Cyclocross and mountain-bike riders get on and off the bike many times in a race, often in mud. They need a double-sided clipless pedal that takes the shoe on whichever face is up, holds it for pushing and pulling, and frees it when the heel twists outward. Each rider sets the hold with a common hexagon key and must be able to set both faces alike. Mud must fall through, and water must stay out of the bearings.

This brief covers the left pedal. The maker is a metalworking shop for bicycle parts. Assembly is by hand with simple fixtures, and both faces must share their tooling.

The pedal screws into a standard crank (9/16 inch x 20, left-hand) with an 8 mm key from behind. It takes the common two-bolt cleat: rounded nubs at nose and tail, 36 mm over their tips and about 6 mm in radius, with ledges under 3 mm thick and a bevelled tail.

| Need | Target or limit |
|---|---|
| Volume | 40,000 a year |
| Factory cost | 16 euros at most |
| Mass | 150 g at most |
| Crank face to cleat centre | 50 to 65 mm |
| Crank face to outer end | 95 mm at most |
| Front to back | 80 mm at most |
| Cleat above spindle axis | 12 mm at most |
| Standing load at cleat centre | 1,000 N without lasting damage; spindle unbent at 1,500 N |
| Upward pull | 300 N, without release |
| Release angle | 10 to 20 degrees |
| Release torque | adjustable from 6 N m or less to 10 N m or more |
| End play | 0.2 mm at most |

# The design

**A foot far out from the crank**

The pedal is a cantilever. I put the cleat's centre 56.8 mm from the crank's face, which leaves room for the shoe beside the crank. With 1,000 N there, the spindle's root sees about 58 N m. An upward pull of 300 N splits into 150 N at the cleat's nose and 150 N at its tail.

The same hardware goes on both faces, the second turned 180 degrees about the spindle. One set of tools then makes both bindings.

**Three bearings around the hook screws**

The front hook's screws must stand close to the spindle, 9.75 mm to each side of the cleat's centre. Their threads stop about 0.7 mm from an 8 mm bore, so no bearing fits between them. The bearings go into the barrel's two ends.

The crank end gets a sealed needle bearing, 10 x 14 x 12 mm. The outer end gets two sealed ball bearings, 5 x 16 x 5 mm, which also locate the body sideways. A nut clamps their inner rings and a cap their outer rings.

Shared evenly, the outer pair would take 466 N. But the spindle's bow puts nearly all of that load on the inner ball bearing. It takes 1,000 x 20.5 / 41.5 = 494 N, and the needles take 506 N. By ISO 76 the needles' static rating is 44 x (1 - 1.5 / 11.5) x 18 x 6 x 1.5 = about 6,200 N, and the ball bearing's static rating is 670 N. Makers' ratings differ, so the order must name it.

A pair of 5 x 13 x 4 mm would fit an 18 mm barrel, further in. But there the inner one would take 1,000 x 20.5 / 35.3 = 580 N, a third over its rating of 430 N. The larger pair needs a 17 mm cap thread, so the barrel's outer end is 20 mm thick, which leaves 1.5 mm of wall. It rises no higher than the hooks' feet, and the bearings sit beyond those feet and the holes for the springs' legs. All this adds about 13 g.

**Choices that cost and mass decide**

| Choice | Alternative | Why the alternative loses |
|---|---|---|
| Needle bearing at the crank end | Ball bearing 10 x 19 x 5 | With 1.5 mm of wall the barrel grows from 18 to 22 mm; it would still fit under a cleat 12 mm up, but adds mass |
| Steel spindle | Titanium | Saves about 23 g of the steel's 53 g, but costs far more and gives the needles no hard track |
| Forged body | Machined from bar | Most of a block 48 mm wide and 65 mm long becomes chips, 40,000 times a year |
| Torsion springs on the jaw's pin | Compression spring behind the jaw | Stands behind the pin and adds length; the coils use the room on the pin between the jaw's ears |

**A spindle shaped by its bending**

It is thickest at the crank and thins outward: a 13 mm neck tapering to 11 mm, a 10 mm needle journal, then a shaft from 7.6 to 6.8 mm. A 7 mm hollow runs 34 mm in from the crank end and stops before the journal. That end has the left-hand 9/16 inch x 20 thread and a socket for an 8 mm key.

- Foot of the shaft: 494 N x 34.2 mm / 43 mm³ = about 390 MPa.
- Thread relief: 1,000 N x 58 mm / 187 mm³ = about 310 MPa.

**Catching the cleat and letting it go**

A fixed hook holds the nose and a sprung jaw holds the tail. The cleat stands on the hook's feet, 10 mm above the axis. Both lips leave 3 mm beneath them for the ledges. Round notches, 36.2 mm apart, centre the nubs.

The jaw's front edge has a 30-degree ramp, so a downward step pushes it back. It swings 10 degrees, which moves the lip's lower edge back 2.3 mm. Its notch is 1.9 mm deep, so a twisted cleat can drive the jaw clear and leave sideways. The hook's notch is 3.6 mm deep at its upper face and about 3.4 mm at its lower, where the sheet starts to bend. It has to keep the nose in under a straight backward pull. The cleat can slide back 2.3 + 0.2 = 2.5 mm, and about 0.5 mm more where the pin's 0.15 mm of play lets the jaw swing further. With a lower face notched only 1.9 mm deep, a foot could come free and the rider fall. Real cleats must show that the nose stays in, and that they fit and twist under so long a lip.

The jaw's lip stands almost straight above its pin. At its edge, 1.5 mm forward of the pin, the pull gives 150 x 1.5 = 225 N mm of opening moment. The springs hold with at least 2 x 40 x 6.5 = 520 N mm.

Fingers on the jaw rest on milled ledges of the body when it is closed. Heels meet the ledges' ends when it is open, so the springs cannot be overwound.

**Nine settings from one screw**

Each jaw has a left-hand and a right-hand spring of 2.2 mm wire, with a mean coil of 7.6 mm and 4.07 turns. The rate is 206,000 x 2.2⁴ / (10.8 x 7.6 x 4.07 x 360) = 40 N mm a degree.

A tension screw, turned with a 3 mm hexagon key, draws a nut plate 2 mm in four turns, which changes the winding from 6.5 to 21.5 degrees. Opening adds 10 degrees. At a lip 13 mm above the pin, the open jaw presses with 2 x 40 x 16.5 / 13 = 100 N to 2 x 40 x 31.5 / 13 = 195 N. Play and friction may take a tenth of that.

Two nibs under the screw's head click each half turn, and a pointer shows the setting. The rider can count both faces to the same click. The plate lands on the screw's collar at one end and on its staked tip at the other.

**How the pieces are made**

| Piece | Material | Process and what it asks |
|---|---|---|
| Body | Aluminium 6061-T6 | Closed-die forged, machined, painted; flat parting, 3 degrees of draft, stock on working faces |
| Spindle | 16MnCr5 | Cold forged, turned, case-hardened between threads, ground; blended steps |
| 2 toe hooks, 2 jaws | S355 strip, 2 mm | Progressive dies, case-hardened; one thickness, one inside bend radius |
| 2 nut plates | S355, 4 mm | Blanked, drilled, tapped |
| 2 pivot pins | 23MnB4 | Cold headed, thread rolled, hardened |
| 2 tension screws | C10C | Cold headed, thread rolled, head case-hardened; soft tip for staking |
| 4 springs | Spring steel (piano wire) | Coiled; loaded so that they close |
| End cap | Aluminium 6061-T6 | Turned from bar, slotted, anodised |
| Seal | Nitrile rubber | Compression moulded |

Bearings, the M5 spindle nut and four M3.5 hook screws are bought. Steel pieces are zinc plated black, the spindle only outside its ground length, and the springs are zinc flake coated.

**Putting it together by hand**

1. Press the needle bearing into the body, then the seal.
2. Put two springs' straight legs into the body.
3. Join jaw, nut plate and tension screw, and stake the screw's tip.
4. At the lightest setting, press this binding home in a fixture. Push the pin through from the crank side behind a pointed pilot, and screw it home. Repeat on the other face.
5. Screw on both toe hooks.
6. Slide in the spindle from the crank side.
7. Fit the ball bearings, nut and cap.

**Verdicts and weak spots**

The model below doesn't have the larger springs and stronger jaw yet; it can't be released until both are changed.

| Target | Verdict |
|---|---|
| 40,000 a year | Not shown: dies, cold heading and bought bearings suit it, but assembly by hand must be timed |
| Cost | Not costed; served by the steel spindle, shared bindings and pressed strip. Pieces and labour must be priced against the 16 euros before release |
| Mass, 150 g | Missed: about 183 g, added up piece by piece. To the buyer: may it weigh this, plus what larger springs and a stronger jaw add? A titanium spindle costs far more |
| Crank face to cleat | Met: 56.8 mm, between 50 and 65 mm |
| Crank face to outer end | Met: 91 mm of 95 mm |
| Front to back | Met: about 69 mm over the tension screws, of 80 mm |
| Cleat height | Met: 10 mm of 12 mm |
| 1,000 N without damage | Met on paper: the inner ball bearing takes 494 N, within its static rating of 670 N, and the shaft's foot sees about 390 MPa of the core's 600 MPa |
| Spindle at 1,500 N | To be tested: 1.5 x 390 = about 585 MPa at the shaft's foot, against about 600 MPa for the core; tightening in the crank adds tension at the thread relief, to 1.5 x 310 = 465 MPa of bending. That sum must be finished and the core's strength settled before release; where either falls short, the spindle must be thicker |
| 300 N pull | To be tested; the moments hold the jaw shut at every setting |
| Release angle | To be tested with real cleats |
| Release torque | Missed on paper at the firm end: the nub meets the notch's 45-degree flank with the jaw still closed, at 2 x 40 x 21.5 / 13 = 132 N. Less a tenth, that gives 119 N x 36 mm = 4.3 N m before friction. Larger springs must press up to 10 / 4.3 = 2.3 times as hard, less what friction proves to add on real cleats, with more room round the pin and the jaw's tail stronger to match. The light end gives 40 N x 36 mm = 1.4 N m before friction, or 3.3 N m with such springs, against 6 N m; real cleats must confirm it |
| End play | To be tested; both pairs of rings are clamped |
| Mud | To be tested: it can fall between barrel and springs, but the jaws must still close when caked |
| Water | To be tested under spray: a lip seal guards the crank end, a closed cap the outer end |

The mass goes mainly into the stout spindle, the body, and the steel jaws and hooks. The jaw's tail is also highly stressed beside the pointer's window, about 440 MPa with the jaw open at the heaviest setting. It relies on its hard case and needs a life test. Springs 2.3 times as strong would bring it to about 1,000 MPa, so it must first be made wider or thicker.

design.py (build123d, millimetres) builds the pieces and their assembly, and ends with product, the parts list, where each made piece names the folder of its shop programs.

FILE: design.py
"""Double-sided clipless pedal, left side.

Body and bindings are drawn lying flat: origin on the axis under the cleat's centre, x toward the toe hook,
y outward along the spindle, z out of the face. Round pieces are drawn along z.
"""
from math import cos, radians, sin, tan

from build123d import *


# Body; places along the axis count from the cleat's centre
DRAFT, END_STOCK = 3, 1.5
PARTING_R, FACET_R, ARM_R, EDGE_R, ROOT_R, SMALL_R = 10, 1.5, 2, 0.9, 0.8, 0.6
CRANK_END, OUTER_FACE, WAIST_END, ARM_IN = -30.3, 34.2, 16.7, 17.9
END_SECTION = [(9.2, 0), (9, 3.8), (4.1, 9), (-5.8, 9), (-8.9, 5.3)]  # half of the barrel
WAIST_SECTION = [(6.4, 0), (6.25, 2.8), (3.1, 8.6), (-4.8, 8.6), (-6.15, 4.5)]
OUTER_SECTION = [(10.2, 0), (10, 3.8), (4.6, 10), (-6.4, 10), (-9.9, 5.3)]  # the barrel is thicker round the ball bearings
OUTER_FROM, OUTER_FULL = 17, 18.5  # it thickens between these, clear of the jaws
ARM_PROFILE = [(-6, 7), (-14, 6.8), (-21, 5.3), (-23.9, 2.2), (-24.1, 0), (-22.4, -4.5), (-6, -4.5)]
ARM_ROOT, ARM_SLOPE = 26.8, 10.5  # where the arm's outer flank would meet the axis, and its angle
SCREW_X, SCREW_Y = 6.1, 9.75
SEAT_Z, SEAT_R, BOSS_R, BOSS_Z, BOSS_UNDER, BOSS_EDGE = 8, 5.4, 5.1, 9.2, -2.4, 1.2
RIM_R, RIM_Z, RIM_UNDER, RIM_FROM, RIM_TO, RIM_CORNER = 7.4, 9.3, -1, 35, 125, 1.3
LUG_END, LUG_IN, LUG_SIZE, LUG_TOP, LUG_UNDER = -12.7, 15.1, (7, 5), 1, -4.2
PAD_END, PAD_IN, PAD_SIZE, PAD_TOP, PAD_UNDER, PAD_R = -10.6, 10.8, (5, 8), 6.4, -1.2, 1.2  # takes a spring's straight leg 3 deep
LUG_STOCK, ARM_STOCK, POCKET_END, POCKET_IN, POCKET_R = 1, 0.3, -9.3, 14.9, 1  # the faces that guide and stop a jaw are milled
CORNER_IN = 0.7  # the cutter runs into the corner of lug and arm, so that its radius is out of the heel's way
HOOK_THREAD, HOOK_PITCH, HOOK_SCREW_L, HOOK_TAP_DEPTH, HOOK_DRILL_DEPTH = 3.5, 0.6, 7, 6.1, 7.1

CRANK_THREAD, CRANK_PITCH = 25.4 * 9 / 16, 25.4 / 20  # pedal thread 9/16 x 20 of ISO 6695, left-hand
THREAD_END, THREAD_LEAD, CRANK_FACE, RELIEF_D, RELIEF_W, RELIEF_R = -69, 0.8, -56.8, 12.8, 2.4, 1
FLANGE_D, FLANGE_W, COVE_H, COVE_R, CHAMFER = 18.6, 1.4, 2.3, 5, 0.4
NECK_D, LAND_D, LAND_FROM = 13, 11, -31.5
SOCKET_AF, SOCKET_DEPTH, HOLLOW_D, HOLLOW_DEPTH = 8.1, 8, 7, 34  # for an 8 mm hexagon key
LAND_END, JOURNAL_FROM, JOURNAL_END, BLEND_R = -28.5, -26.7, -15.4, 6  # a ramp leads the seal's lip onto its land
SHAFT_D, SHAFT_FROM, SHOULDER_D, SHOULDER_R = 7.6, -13.2, 6.8, 0.2  # the taper between the bearings
TIP_THREAD, TIP_PITCH, TIP_FROM, TIP_END = 5, 0.8, 27.3, 31.6

INNER_BORE, INNER_OD, INNER_W, INNER_AT = 10, 14, 12, -26.5  # one HK1012-2RS, pressed into the body
CUP_WALL, NEEDLE_D, NEEDLE_L, NEEDLES = 0.5, 1.5, 6, 18
OUTER_BORE, OUTER_OD, OUTER_W, OUTER_RING, OUTER_AT = 5, 16, 5, 1.6, 18.5  # two of 625-2RS
INNER_FLOOR, OUTER_END = INNER_AT + INNER_W + 0.2, OUTER_AT + 2 * OUTER_W
BORE_D, STEP_D, STEP_END, CLEAR_D, CLEAR_DEPTH = 8, 11, -12.5, 12.4, 0.4
SEAL_W, SEAL_IN, SEAL_OD, SEAL_END, SEAL_SQUEEZE, SEAL_LIP = 3, 13, 15, -27, 0.4, 1.1
SEAL_MOUTH, INNER_MOUTH, MOUTH_ANGLE = 16, 14.4, 30  # lead-ins for seal and cup
GROOVE_D, GROOVE_W, GROOVE_AT = 15.9, 1.2, -28.9  # takes the seal's bead
CAP_THREAD, CAP_PITCH, CAP_THREAD_L, CAP_LEAD, CAP_TAP_DEPTH, CAP_DRILL_DEPTH = 17, 0.75, 3.6, 0.6, 5.2, 6.4
CAP_NOSE_D, CAP_BORE, CAP_FLOOR, SLOT_W, SLOT_DEPTH = 15.8, 13, 2, 1.5, 1.1
CAP_L = OUTER_FACE - OUTER_END

# Pivot pin; sections are (diameter, z)
PIN_X, PIN_D, PIN_HOLE = -17.7, 4.1, 4.2
PIN_THREAD, PIN_PITCH, PIN_THREAD_L, PIN_SEAT, PIN_L, PIN_SPOT_D = 5, 0.8, 3.6, -22, 44.5, 7
PIN_MOUTH, PIN_RUN_OUT = 5.5, -ARM_IN - PIN_SEAT  # a countersink takes the plain neck under the head, and the thread runs out inside the arm
PIN_HEAD = [(4.4, -1.9), (6.6, -1.2), (6.6, 0)]
PIN_SHANK = [(PIN_D, PIN_RUN_OUT), (PIN_D, PIN_L - CHAMFER), (PIN_D - 2 * CHAMFER, PIN_L)]
KEY_AF, KEY_DEPTH = 3.05, 1.6  # pins and tension screws take a 3 mm hexagon key

# Toe hook and jaw, for the two-bolt (SPD) cleat: it stands on the hook's feet, with a nub in each notch and ledges under the lips.
# The tail's ledges end level with its nub, so they are free once a twist has driven the nub out of the jaw's notch, 1.9 deep.
SHEET, BEND_R = 2, 1.6
FOOT_Z, LIP_Z = SEAT_Z + SHEET, 15  # heights
NOTCH_X, NOTCH_R = 18.1, 6.4
RAMP_H, RAMP_ANGLE = 1.7, 30  # the cleat's tail slides down the jaw's front edge
HOOK_PROFILE = [(0, FOOT_Z), (10.3, FOOT_Z), (12.4, LIP_Z), (21.4, LIP_Z), (23.3, 10.1), (27, 8.4)]
HOOK_OUTSIDE, HOOK_WINDOW = [(9.3, 15.5), (25.8, 9.4), (25.8, 0)], [(14.5, 0), (14.5, 6.5), (10.8, 9.4)]
FOOT_R, FOOT_FROM, FOOT_ARC, HOOK_HOLE, HOOK_SINK, HOOK_HEAD_D, LOBE_DEPTH = 5.1, 103, 229, 3.9, 6.9, 6.5, 1.2
JAW_FLAT, JAW_HALF, SHOULDER_SLOPE = 11.3, 17.4, 35
JAW_FRONT, JAW_BACK, EAR_R, EAR_HOLE = -16.2, -22.6, 4.3, 4.3
FINGER_TIP, FINGER_TOP, FINGER_ROOT, HEEL_Z, JAW_SWING = -10.4, 4.2, 5.7, -6.4, 10  # the lip goes back 2.3 at its lower edge and 2.6 at its upper
HEEL_X = PIN_X + (LUG_END - PIN_X) * cos(radians(JAW_SWING)) + LUG_UNDER * sin(radians(JAW_SWING))
TAIL_SLOPE, TAIL_HALF, FLARE_X, FLARE_END, FLARE_Y = 27, 5.8, -30.5, -23.3, 10.1
WINDOW_IN, PUNCHED_L, WINDOW_W, WINDOW_R = -22.3, 5.8, 4.4, 0.8
WINDOW_OUT, WINDOW_L = -7.6, 8  # the window's outer part runs into the knee, and counts along the screw
MARK_X, MARK_Y, MARK_STEP, MARKS, MARK_L, MARK_W, MARK_DEPTH = -4.2, 4, 1.8, 3, 1.8, 0.6, 0.2  # ticks on both sides of the window

# Tension screw and nut plate; "along" the screw and "above" count from the pin
SCREW_SLOPE, SCREW_ABOVE, WALL_ALONG, WALL_HOLE = 25, 7.8, -10.4, 4.6
TENSION_THREAD, TENSION_PITCH, COLLAR_D, UNDERCUT_D, UNDERCUT_L = 4, 0.5, 4.4, 3.3, 0.9
TENSION_HEAD = [(7.8, 0), (7.8, 1.2), (4.4, 3.1)]
NIB_RING = [(5.1, 0), (6, -0.2), (6.6, -0.2), (6.8, 0)]  # two ramped nibs under the head, the tips of this ring, click into a slot of the wall each half turn
NIB_PLAN = [(0, 3.6), (-2.4, 0.8), (-2.4, -0.8), (0, -3.6), (2.4, -0.8), (2.4, 0.8)]
CLICK_L, CLICK_W, NIB_H = 7.6, 2.5, -NIB_RING[1][1]
PLATE_ALONG, PLATE_T, PLATE_HALF, PLATE_HUB_R, PLATE_UNDER, PLATE_TOP = -3.6, 4, 5.5, 3.6, -1.2, 3
POINTER_W, POINTER_TOP, LOOSEN, TIGHTEN = 4, 7.6, 0.5, 1.5
COLLAR_L = PLATE_ALONG - WALL_ALONG - TIGHTEN  # the plate lands on the screw's collar at the heaviest setting
STAKE_D, STAKE_H, TENSION_L = 5.2, 0.6, COLLAR_L + TIGHTEN + PLATE_T + LOOSEN  # and on its staked tip at the lightest

# Springs of piano wire SWP-B, 40 N mm a degree each: wound 6.5 degrees at the lightest setting and 21.5 at the heaviest.
# The closed lip presses with 40 to 130 N, the open one with 100 to 195
WIRE, COIL_R, COIL_PITCH, COIL_TURNS, COIL_IN = 2.2, 3.8, 2.4, 4, 3.5
LEG_L, LEG_HOLE, LEG_HOLE_END, CURL_R, CURL_L, PRELOAD = 10.6, 2.4, 10.8, 2.8, 3.6, 9.5
COIL_ALONG, COIL_ABOVE = -0.5, -0.4  # its legs draw the coil against the pin
COIL_ANGLE = 360 * COIL_TURNS + SCREW_SLOPE
COIL_OUT = COIL_IN + COIL_PITCH * COIL_ANGLE / 360
CURL_X, CURL_TOP = PLATE_ALONG - COIL_ALONG - WIRE / 2, COIL_R + CURL_R + CURL_L

UP, DOWN = (Align.CENTER, Align.CENTER, Align.MIN), (Align.CENTER, Align.CENTER, Align.MAX)
FACES, SIDES = [Rot(0, 0, 0), Rot(0, 180, 0)], (1, -1)
PIN = Pos(PIN_X, PIN_SEAT, 0) * Rot(-90, 0, 0)  # z along the pin, from under its head
ADJUSTER = Pos(PIN_X, 0, 0) * Rot(0, -SCREW_SLOPE, 0)  # x along the tension screw
WALL = ADJUSTER * Pos(WALL_ALONG, 0, SCREW_ABOVE) * Rot(0, -90, 0)  # z out of the jaw's end wall
PLATE = ADJUSTER * Pos(PLATE_ALONG, 0, SCREW_ABOVE) * Plane.YZ.location
COIL = ADJUSTER * Pos(COIL_ALONG, 0, COIL_ABOVE)
LEG = COIL * Rot(0, SCREW_SLOPE, 0) * Pos(0, 0, COIL_R)  # x along a spring's straight leg
TAIL = Pos(JAW_BACK - (BEND_R + SHEET) * tan(radians(TAIL_SLOPE / 2)), 0, LIP_Z) * Rot(0, -TAIL_SLOPE, 0)

WALL_FOOT = (WALL * Pos(-TAIL_HALF - 1, 0, 0)).position
KNEE = Axis(WALL_FOOT, WALL.position - WALL_FOOT).intersect(Plane(TAIL))
TAIL_PROFILE = [(p.X, p.Z) for p in (WALL_FOOT, KNEE, TAIL.position)] + [(JAW_BACK + 1, LIP_Z)]
SHOULDER_Z = LIP_Z - (JAW_HALF - JAW_FLAT) * tan(radians(SHOULDER_SLOPE))
ARCH_PROFILE = [(-JAW_HALF, HEEL_Z), (-JAW_HALF, SHOULDER_Z), (-JAW_FLAT, LIP_Z), (JAW_FLAT, LIP_Z), (JAW_HALF, SHOULDER_Z), (JAW_HALF, HEEL_Z)]


def half_section(*corners):
    """Of a solid round piece, from its corners as (diameter, z)."""
    return Polygon((0, corners[0][1]), *[(d / 2, z) for d, z in corners], (0, corners[-1][1]), align=None)


def barrel_section(half, y):
    with BuildSketch(Plane.XZ.offset(-y)) as section:
        Polygon(*half, *[(-x, -z) for x, z in half], align=None)
        fillet(vertices().filter_by(lambda v: abs(v.Y) < 1), PARTING_R)
        fillet(vertices().filter_by(lambda v: abs(v.Y) > 2), FACET_R)
    return section.sketch


def arm():
    with BuildPart() as part:
        with BuildSketch():
            Polygon((0, ARM_IN - ARM_STOCK), (0, ARM_ROOT), (-30, ARM_ROOT - 30 * tan(radians(ARM_SLOPE))), (-30, ARM_IN - ARM_STOCK), align=None)
        extrude(amount=10, both=True, taper=DRAFT)
        fillet(edges().filter_by(Plane.XY).group_by(Axis.Z)[1].sort_by(Axis.X)[1:3], PARTING_R)
        with BuildSketch(Plane.XZ):
            Polygon(*ARM_PROFILE, align=None)
            fillet(vertices().filter_by(lambda v: v.X < -10), ARM_R)
        extrude(amount=30, both=True, mode=Mode.INTERSECT)
        flanks = faces().filter_by(lambda f: abs(f.normal_at().Y) > 0.9)
        fillet(flanks.edges().filter_by(lambda e: e.center().X < -7 and abs(e.center().Z) > 2), EDGE_R)
    return part.part


def lump(plan, top, under, radius):
    """A forged lump: its plan at the parting, drawn up and down with draft, its edges rounded."""
    with BuildPart() as part:
        extrude(plan, top, dir=(0, 0, 1), taper=DRAFT)
        extrude(plan, -under, dir=(0, 0, -1), taper=DRAFT)
        levels = edges().filter_by(Plane.XY).group_by(Axis.Z)
        fillet(levels[0] + levels[-1], radius)
    return part.part


def lumps():
    """A screw boss, the rim round the hook's foot, the lug that stops a jaw, and the pad for a spring's leg."""
    with BuildSketch() as boss:
        with Locations((SCREW_X, SCREW_Y)):
            Circle(BOSS_R)
    with BuildSketch() as rim:
        with Locations((SCREW_X, SCREW_Y)):
            Polygon((0, 0), *[(12 * cos(radians(a)), -12 * sin(radians(a))) for a in (RIM_TO, RIM_FROM)], align=None)
            Circle(RIM_R, mode=Mode.INTERSECT)
        fillet(vertices(), RIM_CORNER)
    with BuildSketch() as lug:
        with Locations((LUG_END - LUG_STOCK, LUG_IN)):
            RectangleRounded(*LUG_SIZE, 1, align=Align.MIN)
    with BuildSketch() as pad:
        with Locations((PAD_END, PAD_IN)):
            RectangleRounded(*PAD_SIZE, PAD_R, align=Align.MIN)
    return [lump(boss.sketch, BOSS_Z, BOSS_UNDER, BOSS_EDGE), lump(rim.sketch, RIM_Z, RIM_UNDER, SMALL_R),
            lump(lug.sketch, LUG_TOP + LUG_STOCK, LUG_UNDER, SMALL_R), lump(pad.sketch, PAD_TOP, PAD_UNDER, SMALL_R)]


def fourfold(feature):
    return [face * copy for face in FACES for copy in (feature, feature.mirror(Plane.XZ))]


def thick_end():
    """The barrel's outer end, which grows out of the barrel to hold the ball bearings."""
    with BuildPart() as part:
        loft([barrel_section(WAIST_SECTION, OUTER_FROM), barrel_section(OUTER_SECTION, OUTER_FULL)])
        extrude(barrel_section(OUTER_SECTION, OUTER_FULL), 20, dir=(0, 1, 0))
        with BuildSketch():
            Rectangle(30, 2 * (OUTER_FACE + END_STOCK))
        extrude(amount=12, both=True, taper=DRAFT, mode=Mode.INTERSECT)
    return part.part


def forging():
    """The body as it leaves the dies."""
    arms, thick, features = fourfold(arm()), thick_end(), lumps()
    with BuildPart() as part:
        loft([barrel_section(END_SECTION, -WAIST_END), barrel_section(WAIST_SECTION, 0), barrel_section(END_SECTION, WAIST_END)])
        for side in SIDES:
            extrude(barrel_section(END_SECTION, side * WAIST_END), 20, dir=(0, side, 0))
        with BuildSketch():
            with Locations((0, (CRANK_END + OUTER_FACE) / 2)):
                Rectangle(30, OUTER_FACE - CRANK_END + 2 * END_STOCK)
        extrude(amount=10, both=True, taper=DRAFT, mode=Mode.INTERSECT)
        add(arms)
        fillet(edges(Select.NEW), ROOT_R)
        add(thick)
        for feature in features:
            add(fourfold(feature))
    return part.part


def make_body():
    lead = 0.5 / tan(radians(MOUTH_ANGLE))
    bores = [(SEAL_OD, CRANK_END, SEAL_END), (GROOVE_D, GROOVE_AT, GROOVE_AT + GROOVE_W), (INNER_OD, SEAL_END, INNER_FLOOR), (CLEAR_D, OUTER_AT - CLEAR_DEPTH, OUTER_AT),
             (OUTER_OD, OUTER_AT, OUTER_FACE), (CAP_THREAD - CAP_PITCH, OUTER_FACE - CAP_DRILL_DEPTH, OUTER_FACE), (CAP_THREAD, OUTER_FACE - CAP_TAP_DEPTH, OUTER_FACE)]
    blank = forging()
    with BuildPart() as body:
        add(blank)
        split(bisect_by=Plane.XZ.offset(-OUTER_FACE), keep=Keep.TOP)
        split(bisect_by=Plane.XZ.offset(-CRANK_END), keep=Keep.BOTTOM)
        with BuildSketch():  # bearing seats and cap thread
            for d, start, end in bores:
                with Locations((0, start)):
                    Rectangle(d / 2, end - start, align=Align.MIN)
            for mouth, d, start in ((SEAL_MOUTH, SEAL_OD, CRANK_END), (INNER_MOUTH, INNER_OD, SEAL_END)):
                half_section((mouth, start), (d, start + lead * (mouth - d)))
            half_section((STEP_D, INNER_FLOOR), (STEP_D, STEP_END), (BORE_D, STEP_END + (STEP_D - BORE_D) / 2 * tan(radians(20))), (BORE_D, OUTER_AT))
        revolve(axis=Axis.Y, mode=Mode.SUBTRACT)
        for end, inside, height in ((POCKET_END, POCKET_IN, 10), (LUG_END, POCKET_IN - 2, -10)):  # over the lug for the finger, before it for the heel
            with BuildSketch(Plane.XY.offset(LUG_TOP), mode=Mode.PRIVATE) as pocket:
                with Locations((end, ARM_IN)):
                    RectangleRounded(20, ARM_IN - inside, POCKET_R, align=Align.MAX)
            add(fourfold(extrude(pocket.sketch, height, mode=Mode.PRIVATE)), mode=Mode.SUBTRACT)
        with Locations(*[face * Pos(LUG_END - CORNER_IN, side * (ARM_IN - CORNER_IN), LUG_TOP) for face in FACES for side in SIDES]):
            Cylinder(POCKET_R, 10, align=DOWN, mode=Mode.SUBTRACT)
        with Locations(*[face * Pos(SCREW_X, side * SCREW_Y, SEAT_Z) for face in FACES for side in SIDES]):
            Cylinder(SEAT_R, 5, align=UP, mode=Mode.SUBTRACT)
            Cylinder(HOOK_THREAD / 2, HOOK_TAP_DEPTH, align=DOWN, mode=Mode.SUBTRACT)
            Cylinder((HOOK_THREAD - HOOK_PITCH) / 2, HOOK_DRILL_DEPTH, align=DOWN, mode=Mode.SUBTRACT)
        with Locations(*[face * PIN for face in FACES]):
            Cylinder(PIN_SPOT_D / 2, 5, align=DOWN, mode=Mode.SUBTRACT)
            Cone(PIN_MOUTH / 2, PIN_HOLE / 2, lead * (PIN_MOUTH - PIN_HOLE), align=UP, mode=Mode.SUBTRACT)
            Cylinder(PIN_THREAD / 2, 6, align=UP, mode=Mode.SUBTRACT)
            Cylinder(PIN_HOLE / 2, 50, align=UP, mode=Mode.SUBTRACT)
        with Locations(*[face * LEG * Pos(LEG_HOLE_END, side * COIL_OUT, 0) * Rot(0, 90, 0) for face in FACES for side in SIDES]):
            Cylinder(LEG_HOLE / 2, 6, align=DOWN, mode=Mode.SUBTRACT)
    return body.part


def outer_line(plane, corners):
    """The outer face of a bent sheet, seen along its bends; the sheet lies to the right of it."""
    turns = [(b[0] - a[0]) * (c[1] - b[1]) - (b[1] - a[1]) * (c[0] - b[0]) for a, b, c in zip(corners, corners[1:], corners[2:])]
    with BuildLine(plane) as line:
        FilletPolyline(*corners, radius=[BEND_R if turn > 0 else BEND_R + SHEET for turn in turns])
    return line.wire()


def pressing(plane, corners, trim):
    """A sheet bent at corners, as far as it lies in trim, with its cut edges square to its faces."""
    strip = Shell.extrude(outer_line(plane.offset(-40), corners), plane.z_dir * 80)
    return Solid.thicken(Shell((strip & trim).faces()), -SHEET)


def make_toe_hook():
    with BuildPart() as trim:
        with BuildSketch():
            with BuildLine():
                foot = CenterArc((SCREW_X, SCREW_Y), FOOT_R, FOOT_FROM, FOOT_ARC)
                FilletPolyline(foot @ 0, *HOOK_OUTSIDE, radius=[3, 4])
                FilletPolyline(*HOOK_WINDOW, foot @ 1, radius=[1, 0.8])
                Line(HOOK_OUTSIDE[-1], HOOK_WINDOW[0])
            make_face()
            mirror(about=Plane.XZ)
            with Locations((NOTCH_X - NOTCH_R, 0)):
                notch = Circle(NOTCH_R, mode=Mode.PRIVATE)
            add(notch.split(Plane.YZ.offset(HOOK_WINDOW[0][0] - 1)), mode=Mode.SUBTRACT)
        extrude(amount=20)
    sheet = pressing(Plane.XZ, HOOK_PROFILE, trim.part)
    with BuildPart() as hook:
        add(sheet)
        with Locations(*[(SCREW_X, side * SCREW_Y, FOOT_Z) for side in SIDES]):
            CounterSinkHole(HOOK_HOLE / 2, HOOK_SINK / 2, 3, 90)
    return hook.part

def bent_jaw():
    """The jaw's folded sheet."""
    with BuildPart() as ears:  # eye, heel that ends the swing, finger that stops the closed jaw
        with BuildSketch(Plane.XZ):
            with BuildLine():
                eye = CenterArc((PIN_X, 0), EAR_R, 180, 60)
                edge = FilletPolyline(eye @ 1, (HEEL_X, HEEL_Z), (HEEL_X, LUG_TOP), (FINGER_TIP, LUG_TOP), (FINGER_TIP, FINGER_TOP),
                                      (JAW_FRONT, FINGER_ROOT), (JAW_FRONT, LIP_Z + 1), radius=[0.7, 0.7, 0.7, 1.2, 2])
                Polyline(edge @ 1, (JAW_BACK, LIP_Z + 1), (JAW_BACK, LIP_Z - 1), eye @ 0)
            make_face()
        extrude(amount=20, both=True)
    with BuildPart() as tail:  # flare, window, and round end wall with the screw's hole and click slot
        with BuildSketch(Plane.XY.offset(-10)):
            with BuildLine():
                flare = TangentArc((FLARE_X, TAIL_HALF), (FLARE_END, FLARE_Y), tangent=(1, 0))
                Polyline(flare @ 1, (JAW_BACK + 1, FLARE_Y), (JAW_BACK + 1, 0), (-35, 0), (-35, TAIL_HALF), flare @ 0)
            make_face()
            mirror(about=Plane.XZ)
        extrude(amount=30, dir=(0, 0, 1))
        with BuildSketch(Plane.XY.offset(KNEE.Z)):
            with Locations((WINDOW_IN, 0)):
                RectangleRounded(PUNCHED_L, WINDOW_W, WINDOW_R, align=(Align.MAX, Align.CENTER))
        extrude(amount=20, mode=Mode.SUBTRACT)
        with BuildSketch(Plane(WALL)):
            Rectangle(10, 20, align=(Align.MAX, Align.CENTER))
            Circle(TAIL_HALF + 0.1, mode=Mode.SUBTRACT)
            Circle(WALL_HOLE / 2)
            SlotOverall(CLICK_L, CLICK_W, rotation=90)
        extrude(amount=5, both=True, mode=Mode.SUBTRACT)
    sheets = [pressing(Plane.YZ, ARCH_PROFILE, ears.part), pressing(Plane.XZ, TAIL_PROFILE, tail.part)]
    with BuildPart() as jaw:
        add(sheets)
        with Locations((NOTCH_R - NOTCH_X, 0, LIP_Z)):
            Hole(NOTCH_R, SHEET)
        with Locations(PIN):
            Cylinder(EAR_HOLE / 2, PIN_L, align=UP, mode=Mode.SUBTRACT)
    return jaw.part

def make_jaw():
    blank, ramp = bent_jaw(), RAMP_H * tan(radians(RAMP_ANGLE))
    with BuildPart() as jaw:
        add(blank)
        with Locations((NOTCH_R - NOTCH_X, 0, LIP_Z)):  # ramp round the notch and along the lip
            Cone(NOTCH_R - ramp, NOTCH_R + ramp, 2 * RAMP_H, align=DOWN, mode=Mode.SUBTRACT)
        with BuildSketch(Plane.XZ):
            Polygon((JAW_FRONT - ramp, LIP_Z), (JAW_FRONT + ramp, LIP_Z - 2 * RAMP_H), (JAW_FRONT + ramp, LIP_Z), align=None)
        extrude(amount=JAW_HALF, both=True, mode=Mode.SUBTRACT)
        with BuildSketch(Plane(ADJUSTER).offset(SCREW_ABOVE)):  # the window's outer end
            with Locations((WINDOW_OUT, 0)):
                RectangleRounded(WINDOW_L, WINDOW_W, WINDOW_R, align=(Align.MIN, Align.CENTER))
        extrude(amount=10, mode=Mode.SUBTRACT)
        with BuildSketch(Plane(TAIL)):  # tension scale
            with Locations((MARK_X, 0)), GridLocations(MARK_STEP, 2 * MARK_Y, MARKS, 2):
                SlotOverall(MARK_L, MARK_W, rotation=90)
        extrude(amount=-MARK_DEPTH, taper=45, mode=Mode.SUBTRACT)
    return jaw.part


def make_nut_plate():
    with BuildPart() as plate:
        with BuildSketch():
            Circle(PLATE_HUB_R)
            with Locations((0, PLATE_UNDER)):
                Rectangle(2 * PLATE_HALF, PLATE_TOP - PLATE_UNDER, align=UP[1:])
            Rectangle(POINTER_W, POINTER_TOP, align=UP[1:])
            fillet(vertices().filter_by(lambda v: abs(v.X) > 1), SMALL_R)
            Circle(TENSION_THREAD / 2, mode=Mode.SUBTRACT)
        extrude(amount=PLATE_T)
    return plate.part


def make_left_spring():
    """Coiled about z; the curved leg lies at z = 0."""
    with BuildLine() as curl:
        FilletPolyline((0, COIL_R), (CURL_X, COIL_R), (CURL_X, CURL_TOP), radius=CURL_R)
    with BuildLine() as coil:
        Helix(COIL_PITCH, COIL_OUT - COIL_IN, COIL_R, lefthand=True)
    with BuildSketch(Plane.YZ) as wire:
        with Locations((COIL_R, 0)):
            Circle(WIRE / 2)
    with BuildPart() as spring:
        sweep(wire.sketch, curl.wire())
        sweep(wire.sketch, Rot(0, 0, 90) * coil.edge(), is_frenet=True)
        extrude(Pos(0, 0, COIL_OUT - COIL_IN) * Rot(0, 0, -COIL_ANGLE) * wire.sketch, LEG_L)
    return spring.part


def make_right_spring():
    return make_left_spring().mirror(Plane.XY)


def make_pivot_pin():
    with BuildPart() as pin:
        with BuildSketch(Plane.XZ):
            half_section(*PIN_HEAD, (PIN_THREAD, 0), (PIN_THREAD, PIN_THREAD_L), *PIN_SHANK)
        revolve()
        with BuildSketch(faces().sort_by(Axis.Z)[0]):
            RegularPolygon(KEY_AF / 2, 6, major_radius=False)
        extrude(amount=-KEY_DEPTH, mode=Mode.SUBTRACT)
    return pin.part


def make_tension_screw(staked=True):
    """Its tip is staked once the binding is together; until then the thread runs on."""
    tip = ([(STAKE_D, -TENSION_L - STAKE_H), (STAKE_D, -TENSION_L), (TENSION_THREAD, -TENSION_L)] if staked
           else [(TENSION_THREAD, -TENSION_L - STAKE_H * (STAKE_D / TENSION_THREAD) ** 2)])
    with BuildPart() as screw:
        with BuildSketch(Plane.XZ):
            half_section(*tip, (TENSION_THREAD, -COLLAR_L - UNDERCUT_L), (UNDERCUT_D, -COLLAR_L - UNDERCUT_L), (UNDERCUT_D, -COLLAR_L),
                         (COLLAR_D, -COLLAR_L), (COLLAR_D, 0), *NIB_RING, *TENSION_HEAD)
        revolve()
        with BuildSketch():
            Circle(5)
            Polygon(*NIB_PLAN, align=None, mode=Mode.SUBTRACT)
        extrude(amount=-1, mode=Mode.SUBTRACT)
        with BuildSketch(faces().sort_by(Axis.Z)[-1]):
            RegularPolygon(KEY_AF / 2, 6, major_radius=False)
        extrude(amount=-KEY_DEPTH, mode=Mode.SUBTRACT)
    return screw.part


def spindle_section():
    relief, flange_top = CRANK_FACE - RELIEF_W, CRANK_FACE + FLANGE_W
    roots = {(RELIEF_D, relief): RELIEF_R, (RELIEF_D, CRANK_FACE): RELIEF_R, (NECK_D, flange_top + COVE_H): COVE_R,
             (INNER_BORE, JOURNAL_FROM): BLEND_R, (SHAFT_D, SHAFT_FROM): BLEND_R, (OUTER_BORE, OUTER_AT): SHOULDER_R}
    with BuildSketch() as section:
        half_section((RELIEF_D, THREAD_END), (CRANK_THREAD, THREAD_END + THREAD_LEAD), (CRANK_THREAD, relief - THREAD_LEAD), (RELIEF_D, relief), (RELIEF_D, CRANK_FACE),
                     (FLANGE_D - 2 * CHAMFER, CRANK_FACE), (FLANGE_D, CRANK_FACE + CHAMFER), (FLANGE_D, flange_top), (NECK_D, flange_top + COVE_H),
                     (LAND_D, LAND_FROM), (LAND_D, LAND_END), (INNER_BORE, JOURNAL_FROM), (INNER_BORE, JOURNAL_END), (SHAFT_D, SHAFT_FROM),
                     (SHOULDER_D, OUTER_AT), (OUTER_BORE, OUTER_AT), (TIP_THREAD, TIP_END))
        for (d, z), radius in roots.items():
            fillet(vertices().sort_by_distance((d / 2, z))[0], radius)
    return section.sketch


def make_spindle():
    section = Plane.XZ * spindle_section()
    with BuildPart() as spindle:
        revolve(section)
        with BuildSketch(Plane.XY.offset(THREAD_END)):
            RegularPolygon(SOCKET_AF / 2, 6, major_radius=False)
        extrude(amount=SOCKET_DEPTH, mode=Mode.SUBTRACT)
        with Locations((0, 0, THREAD_END)):
            Cylinder(HOLLOW_D / 2, HOLLOW_DEPTH, align=UP, mode=Mode.SUBTRACT)
    return spindle.part


def make_end_cap():
    """Its nose, at z = 0, clamps the outboard bearing's outer ring."""
    start = CAP_L - CAP_THREAD_L
    with BuildPart() as cap:
        with BuildSketch(Plane.XZ):
            half_section((CAP_NOSE_D, 0), (CAP_NOSE_D, start), (CAP_THREAD, start + CAP_LEAD), (CAP_THREAD, CAP_L - CHAMFER), (CAP_THREAD - 2 * CHAMFER, CAP_L))
        revolve()
        Cylinder(CAP_BORE / 2, CAP_L - CAP_FLOOR, align=UP, mode=Mode.SUBTRACT)
        with Locations((0, 0, CAP_L)):
            Box(CAP_THREAD, SLOT_W, SLOT_DEPTH, align=DOWN, mode=Mode.SUBTRACT)
    return cap.part


def make_seal():
    """The lip leans toward the crank, against water."""
    inside, outside, lip = SEAL_IN / 2, (SEAL_OD + SEAL_SQUEEZE) / 2, (LAND_D - SEAL_SQUEEZE) / 2
    bead = GROOVE_AT + GROOVE_W / 2 - SEAL_END + SEAL_W
    with BuildPart() as seal:
        with BuildSketch(Plane.XZ):
            with Locations((GROOVE_D / 2 - GROOVE_W / 2, bead)):
                Circle(GROOVE_W / 2)
            Polygon((inside, 0), (outside, 0), (outside, SEAL_W), (inside, SEAL_W), (inside, SEAL_W - CHAMFER), (lip, SEAL_LIP), (lip, CHAMFER), (inside, SEAL_LIP), align=None)
        revolve()
    return seal.part


def make_hook_screw():
    with BuildPart() as screw:
        with BuildSketch(Plane.XZ):
            half_section((HOOK_THREAD - 2 * CHAMFER, -HOOK_SCREW_L), (HOOK_THREAD, CHAMFER - HOOK_SCREW_L), (HOOK_THREAD, (HOOK_THREAD - HOOK_SINK) / 2),
                         (HOOK_HEAD_D, (HOOK_HEAD_D - HOOK_SINK) / 2), (HOOK_HEAD_D, 0))
        revolve()
        with BuildSketch():  # six-lobe socket, size 15 of ISO 10664
            Circle(1.7)
            with PolarLocations(1.85, 6):
                Circle(0.65, mode=Mode.SUBTRACT)
            fillet(vertices(), 0.2)
        extrude(amount=-LOBE_DEPTH, mode=Mode.SUBTRACT)
    return screw.part


def make_cup():
    """Of the needle bearing, with a seal inside each end."""
    with BuildPart() as cup:
        Cylinder(INNER_OD / 2, INNER_W)
        fillet(edges().filter_by(GeomType.CIRCLE), CUP_WALL)
        Cylinder(INNER_OD / 2 - CUP_WALL, NEEDLE_L + 1.2, mode=Mode.SUBTRACT)
        Hole(INNER_BORE / 2 + 0.1)
    return cup.part


def make_needles():
    middle = (INNER_BORE + NEEDLE_D) / 2
    with BuildPart() as needles:
        Cylinder(middle + 0.3, NEEDLE_L + 1)
        Hole(middle - 0.3)
        with PolarLocations(middle, NEEDLES):
            Cylinder(NEEDLE_D / 2 - 0.01, NEEDLE_L)
    return needles.part


def make_inner_ring():
    with BuildPart() as ring:
        Cylinder(OUTER_BORE / 2 + OUTER_RING, OUTER_W, align=UP)
        Hole(OUTER_BORE / 2)
        chamfer(edges().filter_by(GeomType.CIRCLE).group_by(SortBy.RADIUS)[0], SHOULDER_R)
    return ring.part


def make_outer_ring():
    """With balls and seals."""
    with BuildPart() as ring:
        Cylinder(OUTER_OD / 2, OUTER_W, align=UP)
        Hole(OUTER_OD / 2 - OUTER_RING)
        with Locations((0, 0, 0.3)):
            Cylinder(OUTER_OD / 2, OUTER_W - 0.6, align=UP)
        Hole(OUTER_BORE / 2 + OUTER_RING + 0.1)
    return ring.part


def make_spindle_nut():
    """ISO 4035 M5."""
    with BuildPart() as nut:
        with BuildSketch(Plane.XZ):
            half_section((8, 0), (9.3, 0.5), (9.3, 2), (8, 2.5))
        revolve()
        with BuildSketch():
            RegularPolygon(4, 6, major_radius=False)
        extrude(amount=3, mode=Mode.INTERSECT)
        Hole(TIP_THREAD / 2)
    return nut.part


if __name__ == "__main__":
    AXLE = Pos(0, 0, -THREAD_END)
    PEDAL = AXLE * Rot(90, 0, 0)
    bindings = [PEDAL * face for face in FACES]
    inner_seat, outer_seats = AXLE * Pos(0, 0, INNER_AT + INNER_W / 2), [AXLE * Pos(0, 0, OUTER_AT + k * OUTER_W) for k in range(2)]
    hook, hook_screw, jaw, pin, screw, plate = make_toe_hook(), make_hook_screw(), make_jaw(), make_pivot_pin(), make_tension_screw(), make_nut_plate()
    left, right = make_left_spring(), make_right_spring()
    assembly = Compound(children=[
        AXLE * make_spindle(),  # Spindle-1
        PEDAL * make_body(),  # Body-1
        inner_seat * make_cup(),  # Inboard bearing cup-1
        inner_seat * make_needles(),  # Inboard bearing needles-1
        *[seat * make_inner_ring() for seat in outer_seats],  # Outboard bearing inner ring
        *[seat * make_outer_ring() for seat in outer_seats],  # Outboard bearing outer ring
        AXLE * Pos(0, 0, SEAL_END - SEAL_W) * make_seal(),  # Seal-1
        AXLE * Pos(0, 0, OUTER_END) * make_spindle_nut(),  # Spindle nut-1
        AXLE * Pos(0, 0, OUTER_END) * make_end_cap(),  # End cap-1
        *[face * hook for face in bindings],  # Toe hook
        *[face * Pos(SCREW_X, side * SCREW_Y, FOOT_Z) * hook_screw for face in bindings for side in SIDES],  # Hook screw
        *[face * jaw for face in bindings],  # Jaw
        *[face * PIN * pin for face in bindings],  # Pivot pin
        *[face * WALL * screw for face in bindings],  # Tension screw
        *[face * PLATE * plate for face in bindings],  # Nut plate
        *[face * COIL * Pos(0, -COIL_IN, 0) * Rot(90, 0, 0) * left for face in bindings],  # Left spring
        *[face * COIL * Pos(0, COIL_IN, 0) * Rot(90, 0, 0) * right for face in bindings],  # Right spring
    ])

    def at(place, x=0, y=0, z=0):
        return list((place * Pos(x, y, z)).position)

    def way(place, x=0, y=0, z=0):
        return at(Rot(*place.orientation), x, y, z)

    def thread(male, d, pitch, place, start, end):
        return {"male": male, "d": d, "pitch": pitch, "from": at(place, z=start), "to": at(place, z=end)}

    def made(name, material, finish, *threads, **more):
        return {name: {"folder": name.lower().replace(" ", "_"), "material": material, "finish": finish, "threads": threads, **more}}

    inboard = {"bought": "sealed drawn cup needle bearing HK1012-2RS, 10 x 14 x 12", "material": "bearing steel", "finish": "ground steel"}
    settings = [360 * travel / TENSION_PITCH for travel in (-LOOSEN, TIGHTEN)]
    bodies, joints, stops, followers, springs, order = {}, [], [], [], [], []
    for n, face in enumerate(bindings, 1):
        jaw_n, screw_n, plate_n = f"Jaw-{n}", f"Tension screw-{n}", f"Nut plate-{n}"
        bodies |= {f"jaw {n}": [jaw_n], f"screw {n}": [screw_n], f"plate {n}": [plate_n]}
        joints += [
            {"name": f"jaw {n}", "type": "hinge", "on": "pedal", "moves": f"jaw {n}", "at": at(face, PIN_X), "axis": way(face, y=-1), "range": [0, JAW_SWING]},
            {"name": f"pointer {n}", "type": "slide", "on": f"jaw {n}", "moves": f"plate {n}", "at": at(face * PLATE), "axis": way(face * WALL, z=-1), "range": [-TIGHTEN - NIB_H, LOOSEN]},
            {"name": f"tension {n}", "type": "screw", "on": f"plate {n}", "moves": f"screw {n}", "at": at(face * WALL), "axis": way(face * WALL, z=-1), "pitch": TENSION_PITCH,
             "range": settings, "holds_by": [screw_n, jaw_n]}]
        stops += [{"joint": f"jaw {n}", "at": end, "between": [jaw_n, "Body-1"]} for end in (0, JAW_SWING)]
        stops += [{"joint": f"tension {n}", "at": end, "between": [screw_n, plate_n]} for end in settings]
        followers += [{"joint": f"pointer {n}", "between": [screw_n, jaw_n], "toward": 1}]
        for side, spring in zip(SIDES, (f"Right spring-{n}", f"Left spring-{n}")):
            springs += [{"copy": spring, "from": ["pedal", at(face * LEG, LEG_L, side * COIL_OUT)], "to": [f"plate {n}", at(face * COIL, CURL_X, side * COIL_IN, CURL_TOP)]}]
        order += [  # the screw is staked in the loose binding; at the lightest setting a fixture presses that home with 55 N, and a pointed pilot leads the pin
            {"put": [f"Left spring-{n}", f"Right spring-{n}"], "from": way(face * LEG, x=-1), "travel": 25},
            {"group": f"binding {n}", "steps": [{"put": [jaw_n]}, {"put": [plate_n], "from": way(face * ADJUSTER, z=-1), "travel": 25}, {"put": [screw_n], "from": way(face * WALL, z=1), "travel": 20}]},
            {"put": [f"@binding {n}"], "from": way(face * ADJUSTER, z=1), "travel": 30},
            {"put": [f"Pivot pin-{n}"], "from": [0, 0, -1], "travel": 60}]
    for n, face in enumerate(bindings, 1):
        order += [{"put": [f"Toe hook-{n}"], "from": way(face, z=1), "travel": 20}, {"put": [f"Hook screw-{2 * n - 1}", f"Hook screw-{2 * n}"], "from": way(face, z=1), "travel": 20}]

    product = {
        "name": "Double-sided clipless pedal",
        "yearly": 40000,
        # The crank thread is left-hand; pins, spindle nut and cap go in with threadlocker; the steel's black is zinc, on the springs zinc flake
        "pieces": {
            **made("Spindle", "case-hardening steel 16MnCr5", "blackened steel", thread(True, TIP_THREAD, TIP_PITCH, Pos(), OUTER_END, TIP_END), thread(True, CRANK_THREAD, CRANK_PITCH, Pos(), THREAD_END, CRANK_FACE - RELIEF_W)),
            **made("Body", "aluminium 6061-T6", "#2b2b2d paint", thread(False, CAP_THREAD, CAP_PITCH, Rot(-90, 0, 0), OUTER_FACE - CAP_TAP_DEPTH, OUTER_FACE),
                   *[thread(False, PIN_THREAD, PIN_PITCH, face * PIN, 0, -ARM_IN - PIN_SEAT) for face in FACES]),
            **made("Toe hook", "structural steel S355", "blackened steel"),
            **made("Jaw", "structural steel S355", "blackened steel"),
            **made("Pivot pin", "bolt steel 23MnB4", "blackened steel", thread(True, PIN_THREAD, PIN_PITCH, Pos(), 0, PIN_THREAD_L)),
            **made("Tension screw", "cold-heading steel C10C", "blackened steel", thread(True, TENSION_THREAD, TENSION_PITCH, Pos(), -TENSION_L, -COLLAR_L - UNDERCUT_L), set=True),
            **made("Nut plate", "structural steel S355", "blackened steel", thread(False, TENSION_THREAD, TENSION_PITCH, Pos(), 0, PLATE_T)),
            **made("Left spring", "spring steel", "blackened steel"),
            **made("Right spring", "spring steel", "blackened steel"),
            **made("End cap", "aluminium 6061-T6", "black anodised aluminium", thread(True, CAP_THREAD, CAP_PITCH, Pos(), CAP_L - CAP_THREAD_L, CAP_L)),
            **made("Seal", "rubber NBR", "black rubber"),
            "Hook screw": {"bought": "countersunk six-lobe screw M3.5 x 7, head 6.5, class 10.9, black zinc, with locking patch", "material": "steel", "finish": "blackened steel", "grams": 0.6,
                           "threads": [thread(True, HOOK_THREAD, HOOK_PITCH, Pos(), (HOOK_THREAD - HOOK_SINK) / 2, -HOOK_SCREW_L)]},
            "Spindle nut": {"bought": "ISO4035 M5"},
            "Inboard bearing cup": {**inboard, "grams": 2.9},
            "Inboard bearing needles": {**inboard, "grams": 1.4},
            "Outboard bearing inner ring": {"bought": "BEARING 625"},
            "Outboard bearing outer ring": {"bought": "BEARING 625"}},
        "bodies": {
            "spindle": ["Spindle-1", "Spindle nut-1", "Outboard bearing inner ring-1", "Outboard bearing inner ring-2"],
            "pedal": ["Body-1", "Seal-1", "End cap-1", "Inboard bearing cup-1", *[f"Hook screw-{n}" for n in range(1, 5)],
                      *[f"{name}-{n}" for name in ("Outboard bearing outer ring", "Toe hook", "Pivot pin", "Left spring", "Right spring") for n in (1, 2)]],
            "needles": ["Inboard bearing needles-1"],
            **bodies},
        "joins": [["Inboard bearing cup-1", "Body-1", "press"], ["Seal-1", "Body-1", "snap"]],

        "joints": [{"name": "spin", "type": "hinge", "on": "spindle", "moves": "pedal", "at": at(AXLE), "axis": [0, 0, 1]},
                   {"name": "needles", "type": "hinge", "on": "pedal", "moves": "needles", "at": at(inner_seat), "axis": [0, 0, 1]}, *joints],
        "stops": stops,
        "followers": followers,
        "springs": springs,
        "order": [
            {"put": ["Body-1"]},
            {"put": ["Inboard bearing cup-1", "Inboard bearing needles-1"], "from": [0, 0, -1], "travel": 20},
            {"put": ["Seal-1"], "from": [0, 0, -1], "travel": 10},
            *order,
            {"put": ["Spindle-1"], "from": [0, 0, -1], "travel": 60},
            *[{"put": [f"Outboard bearing outer ring-{n}", f"Outboard bearing inner ring-{n}"], "from": [0, 0, 1], "travel": 20} for n in (1, 2)],
            {"put": ["Spindle nut-1"], "from": [0, 0, 1], "travel": 15},
            {"put": ["End cap-1"], "from": [0, 0, 1], "travel": 15}],
        "show": [
            {"move": {"jaw 1": JAW_SWING}, "seconds": 0.7}, {"move": {"jaw 1": 0}, "seconds": 0.2},
            {"move": {"tension 1": 900}, "seconds": 1.2}, {"move": {"spin": 180}, "seconds": 1},
            {"move": {"jaw 2": JAW_SWING}, "seconds": 0.7}, {"move": {"jaw 2": 0}, "seconds": 0.2},
            {"move": {"spin": 720, "tension 1": 0}, "seconds": 2}],
        "carries": [{"on": ["Body-1"], "newtons": 1000, "way": [0, 1, 0]}],
        "spec": {"size": [69, 30, 103.2], "grams": 183, "mates": [["Spindle-1", "9/16-20"]],
                 # The foot works a jaw through the shoe's cleat, which is no part of the pedal
                 "work": [{"drive": f"jaw {n}", "by": "foot", "out": f"jaw {n}", "travel": JAW_SWING} for n in (1, 2)],
                 "loads": [{"on": name, "newtons": 150, "way": [0, -1, 0], "at": at(PEDAL, side * NOTCH_X, 0, LIP_Z - SHEET)} for name, side in (("Toe hook-1", 1), ("Jaw-1", -1))]},
        "stands": False,
        "mounted": ["Spindle-1"],
        "part_of": "bicycle",
    }
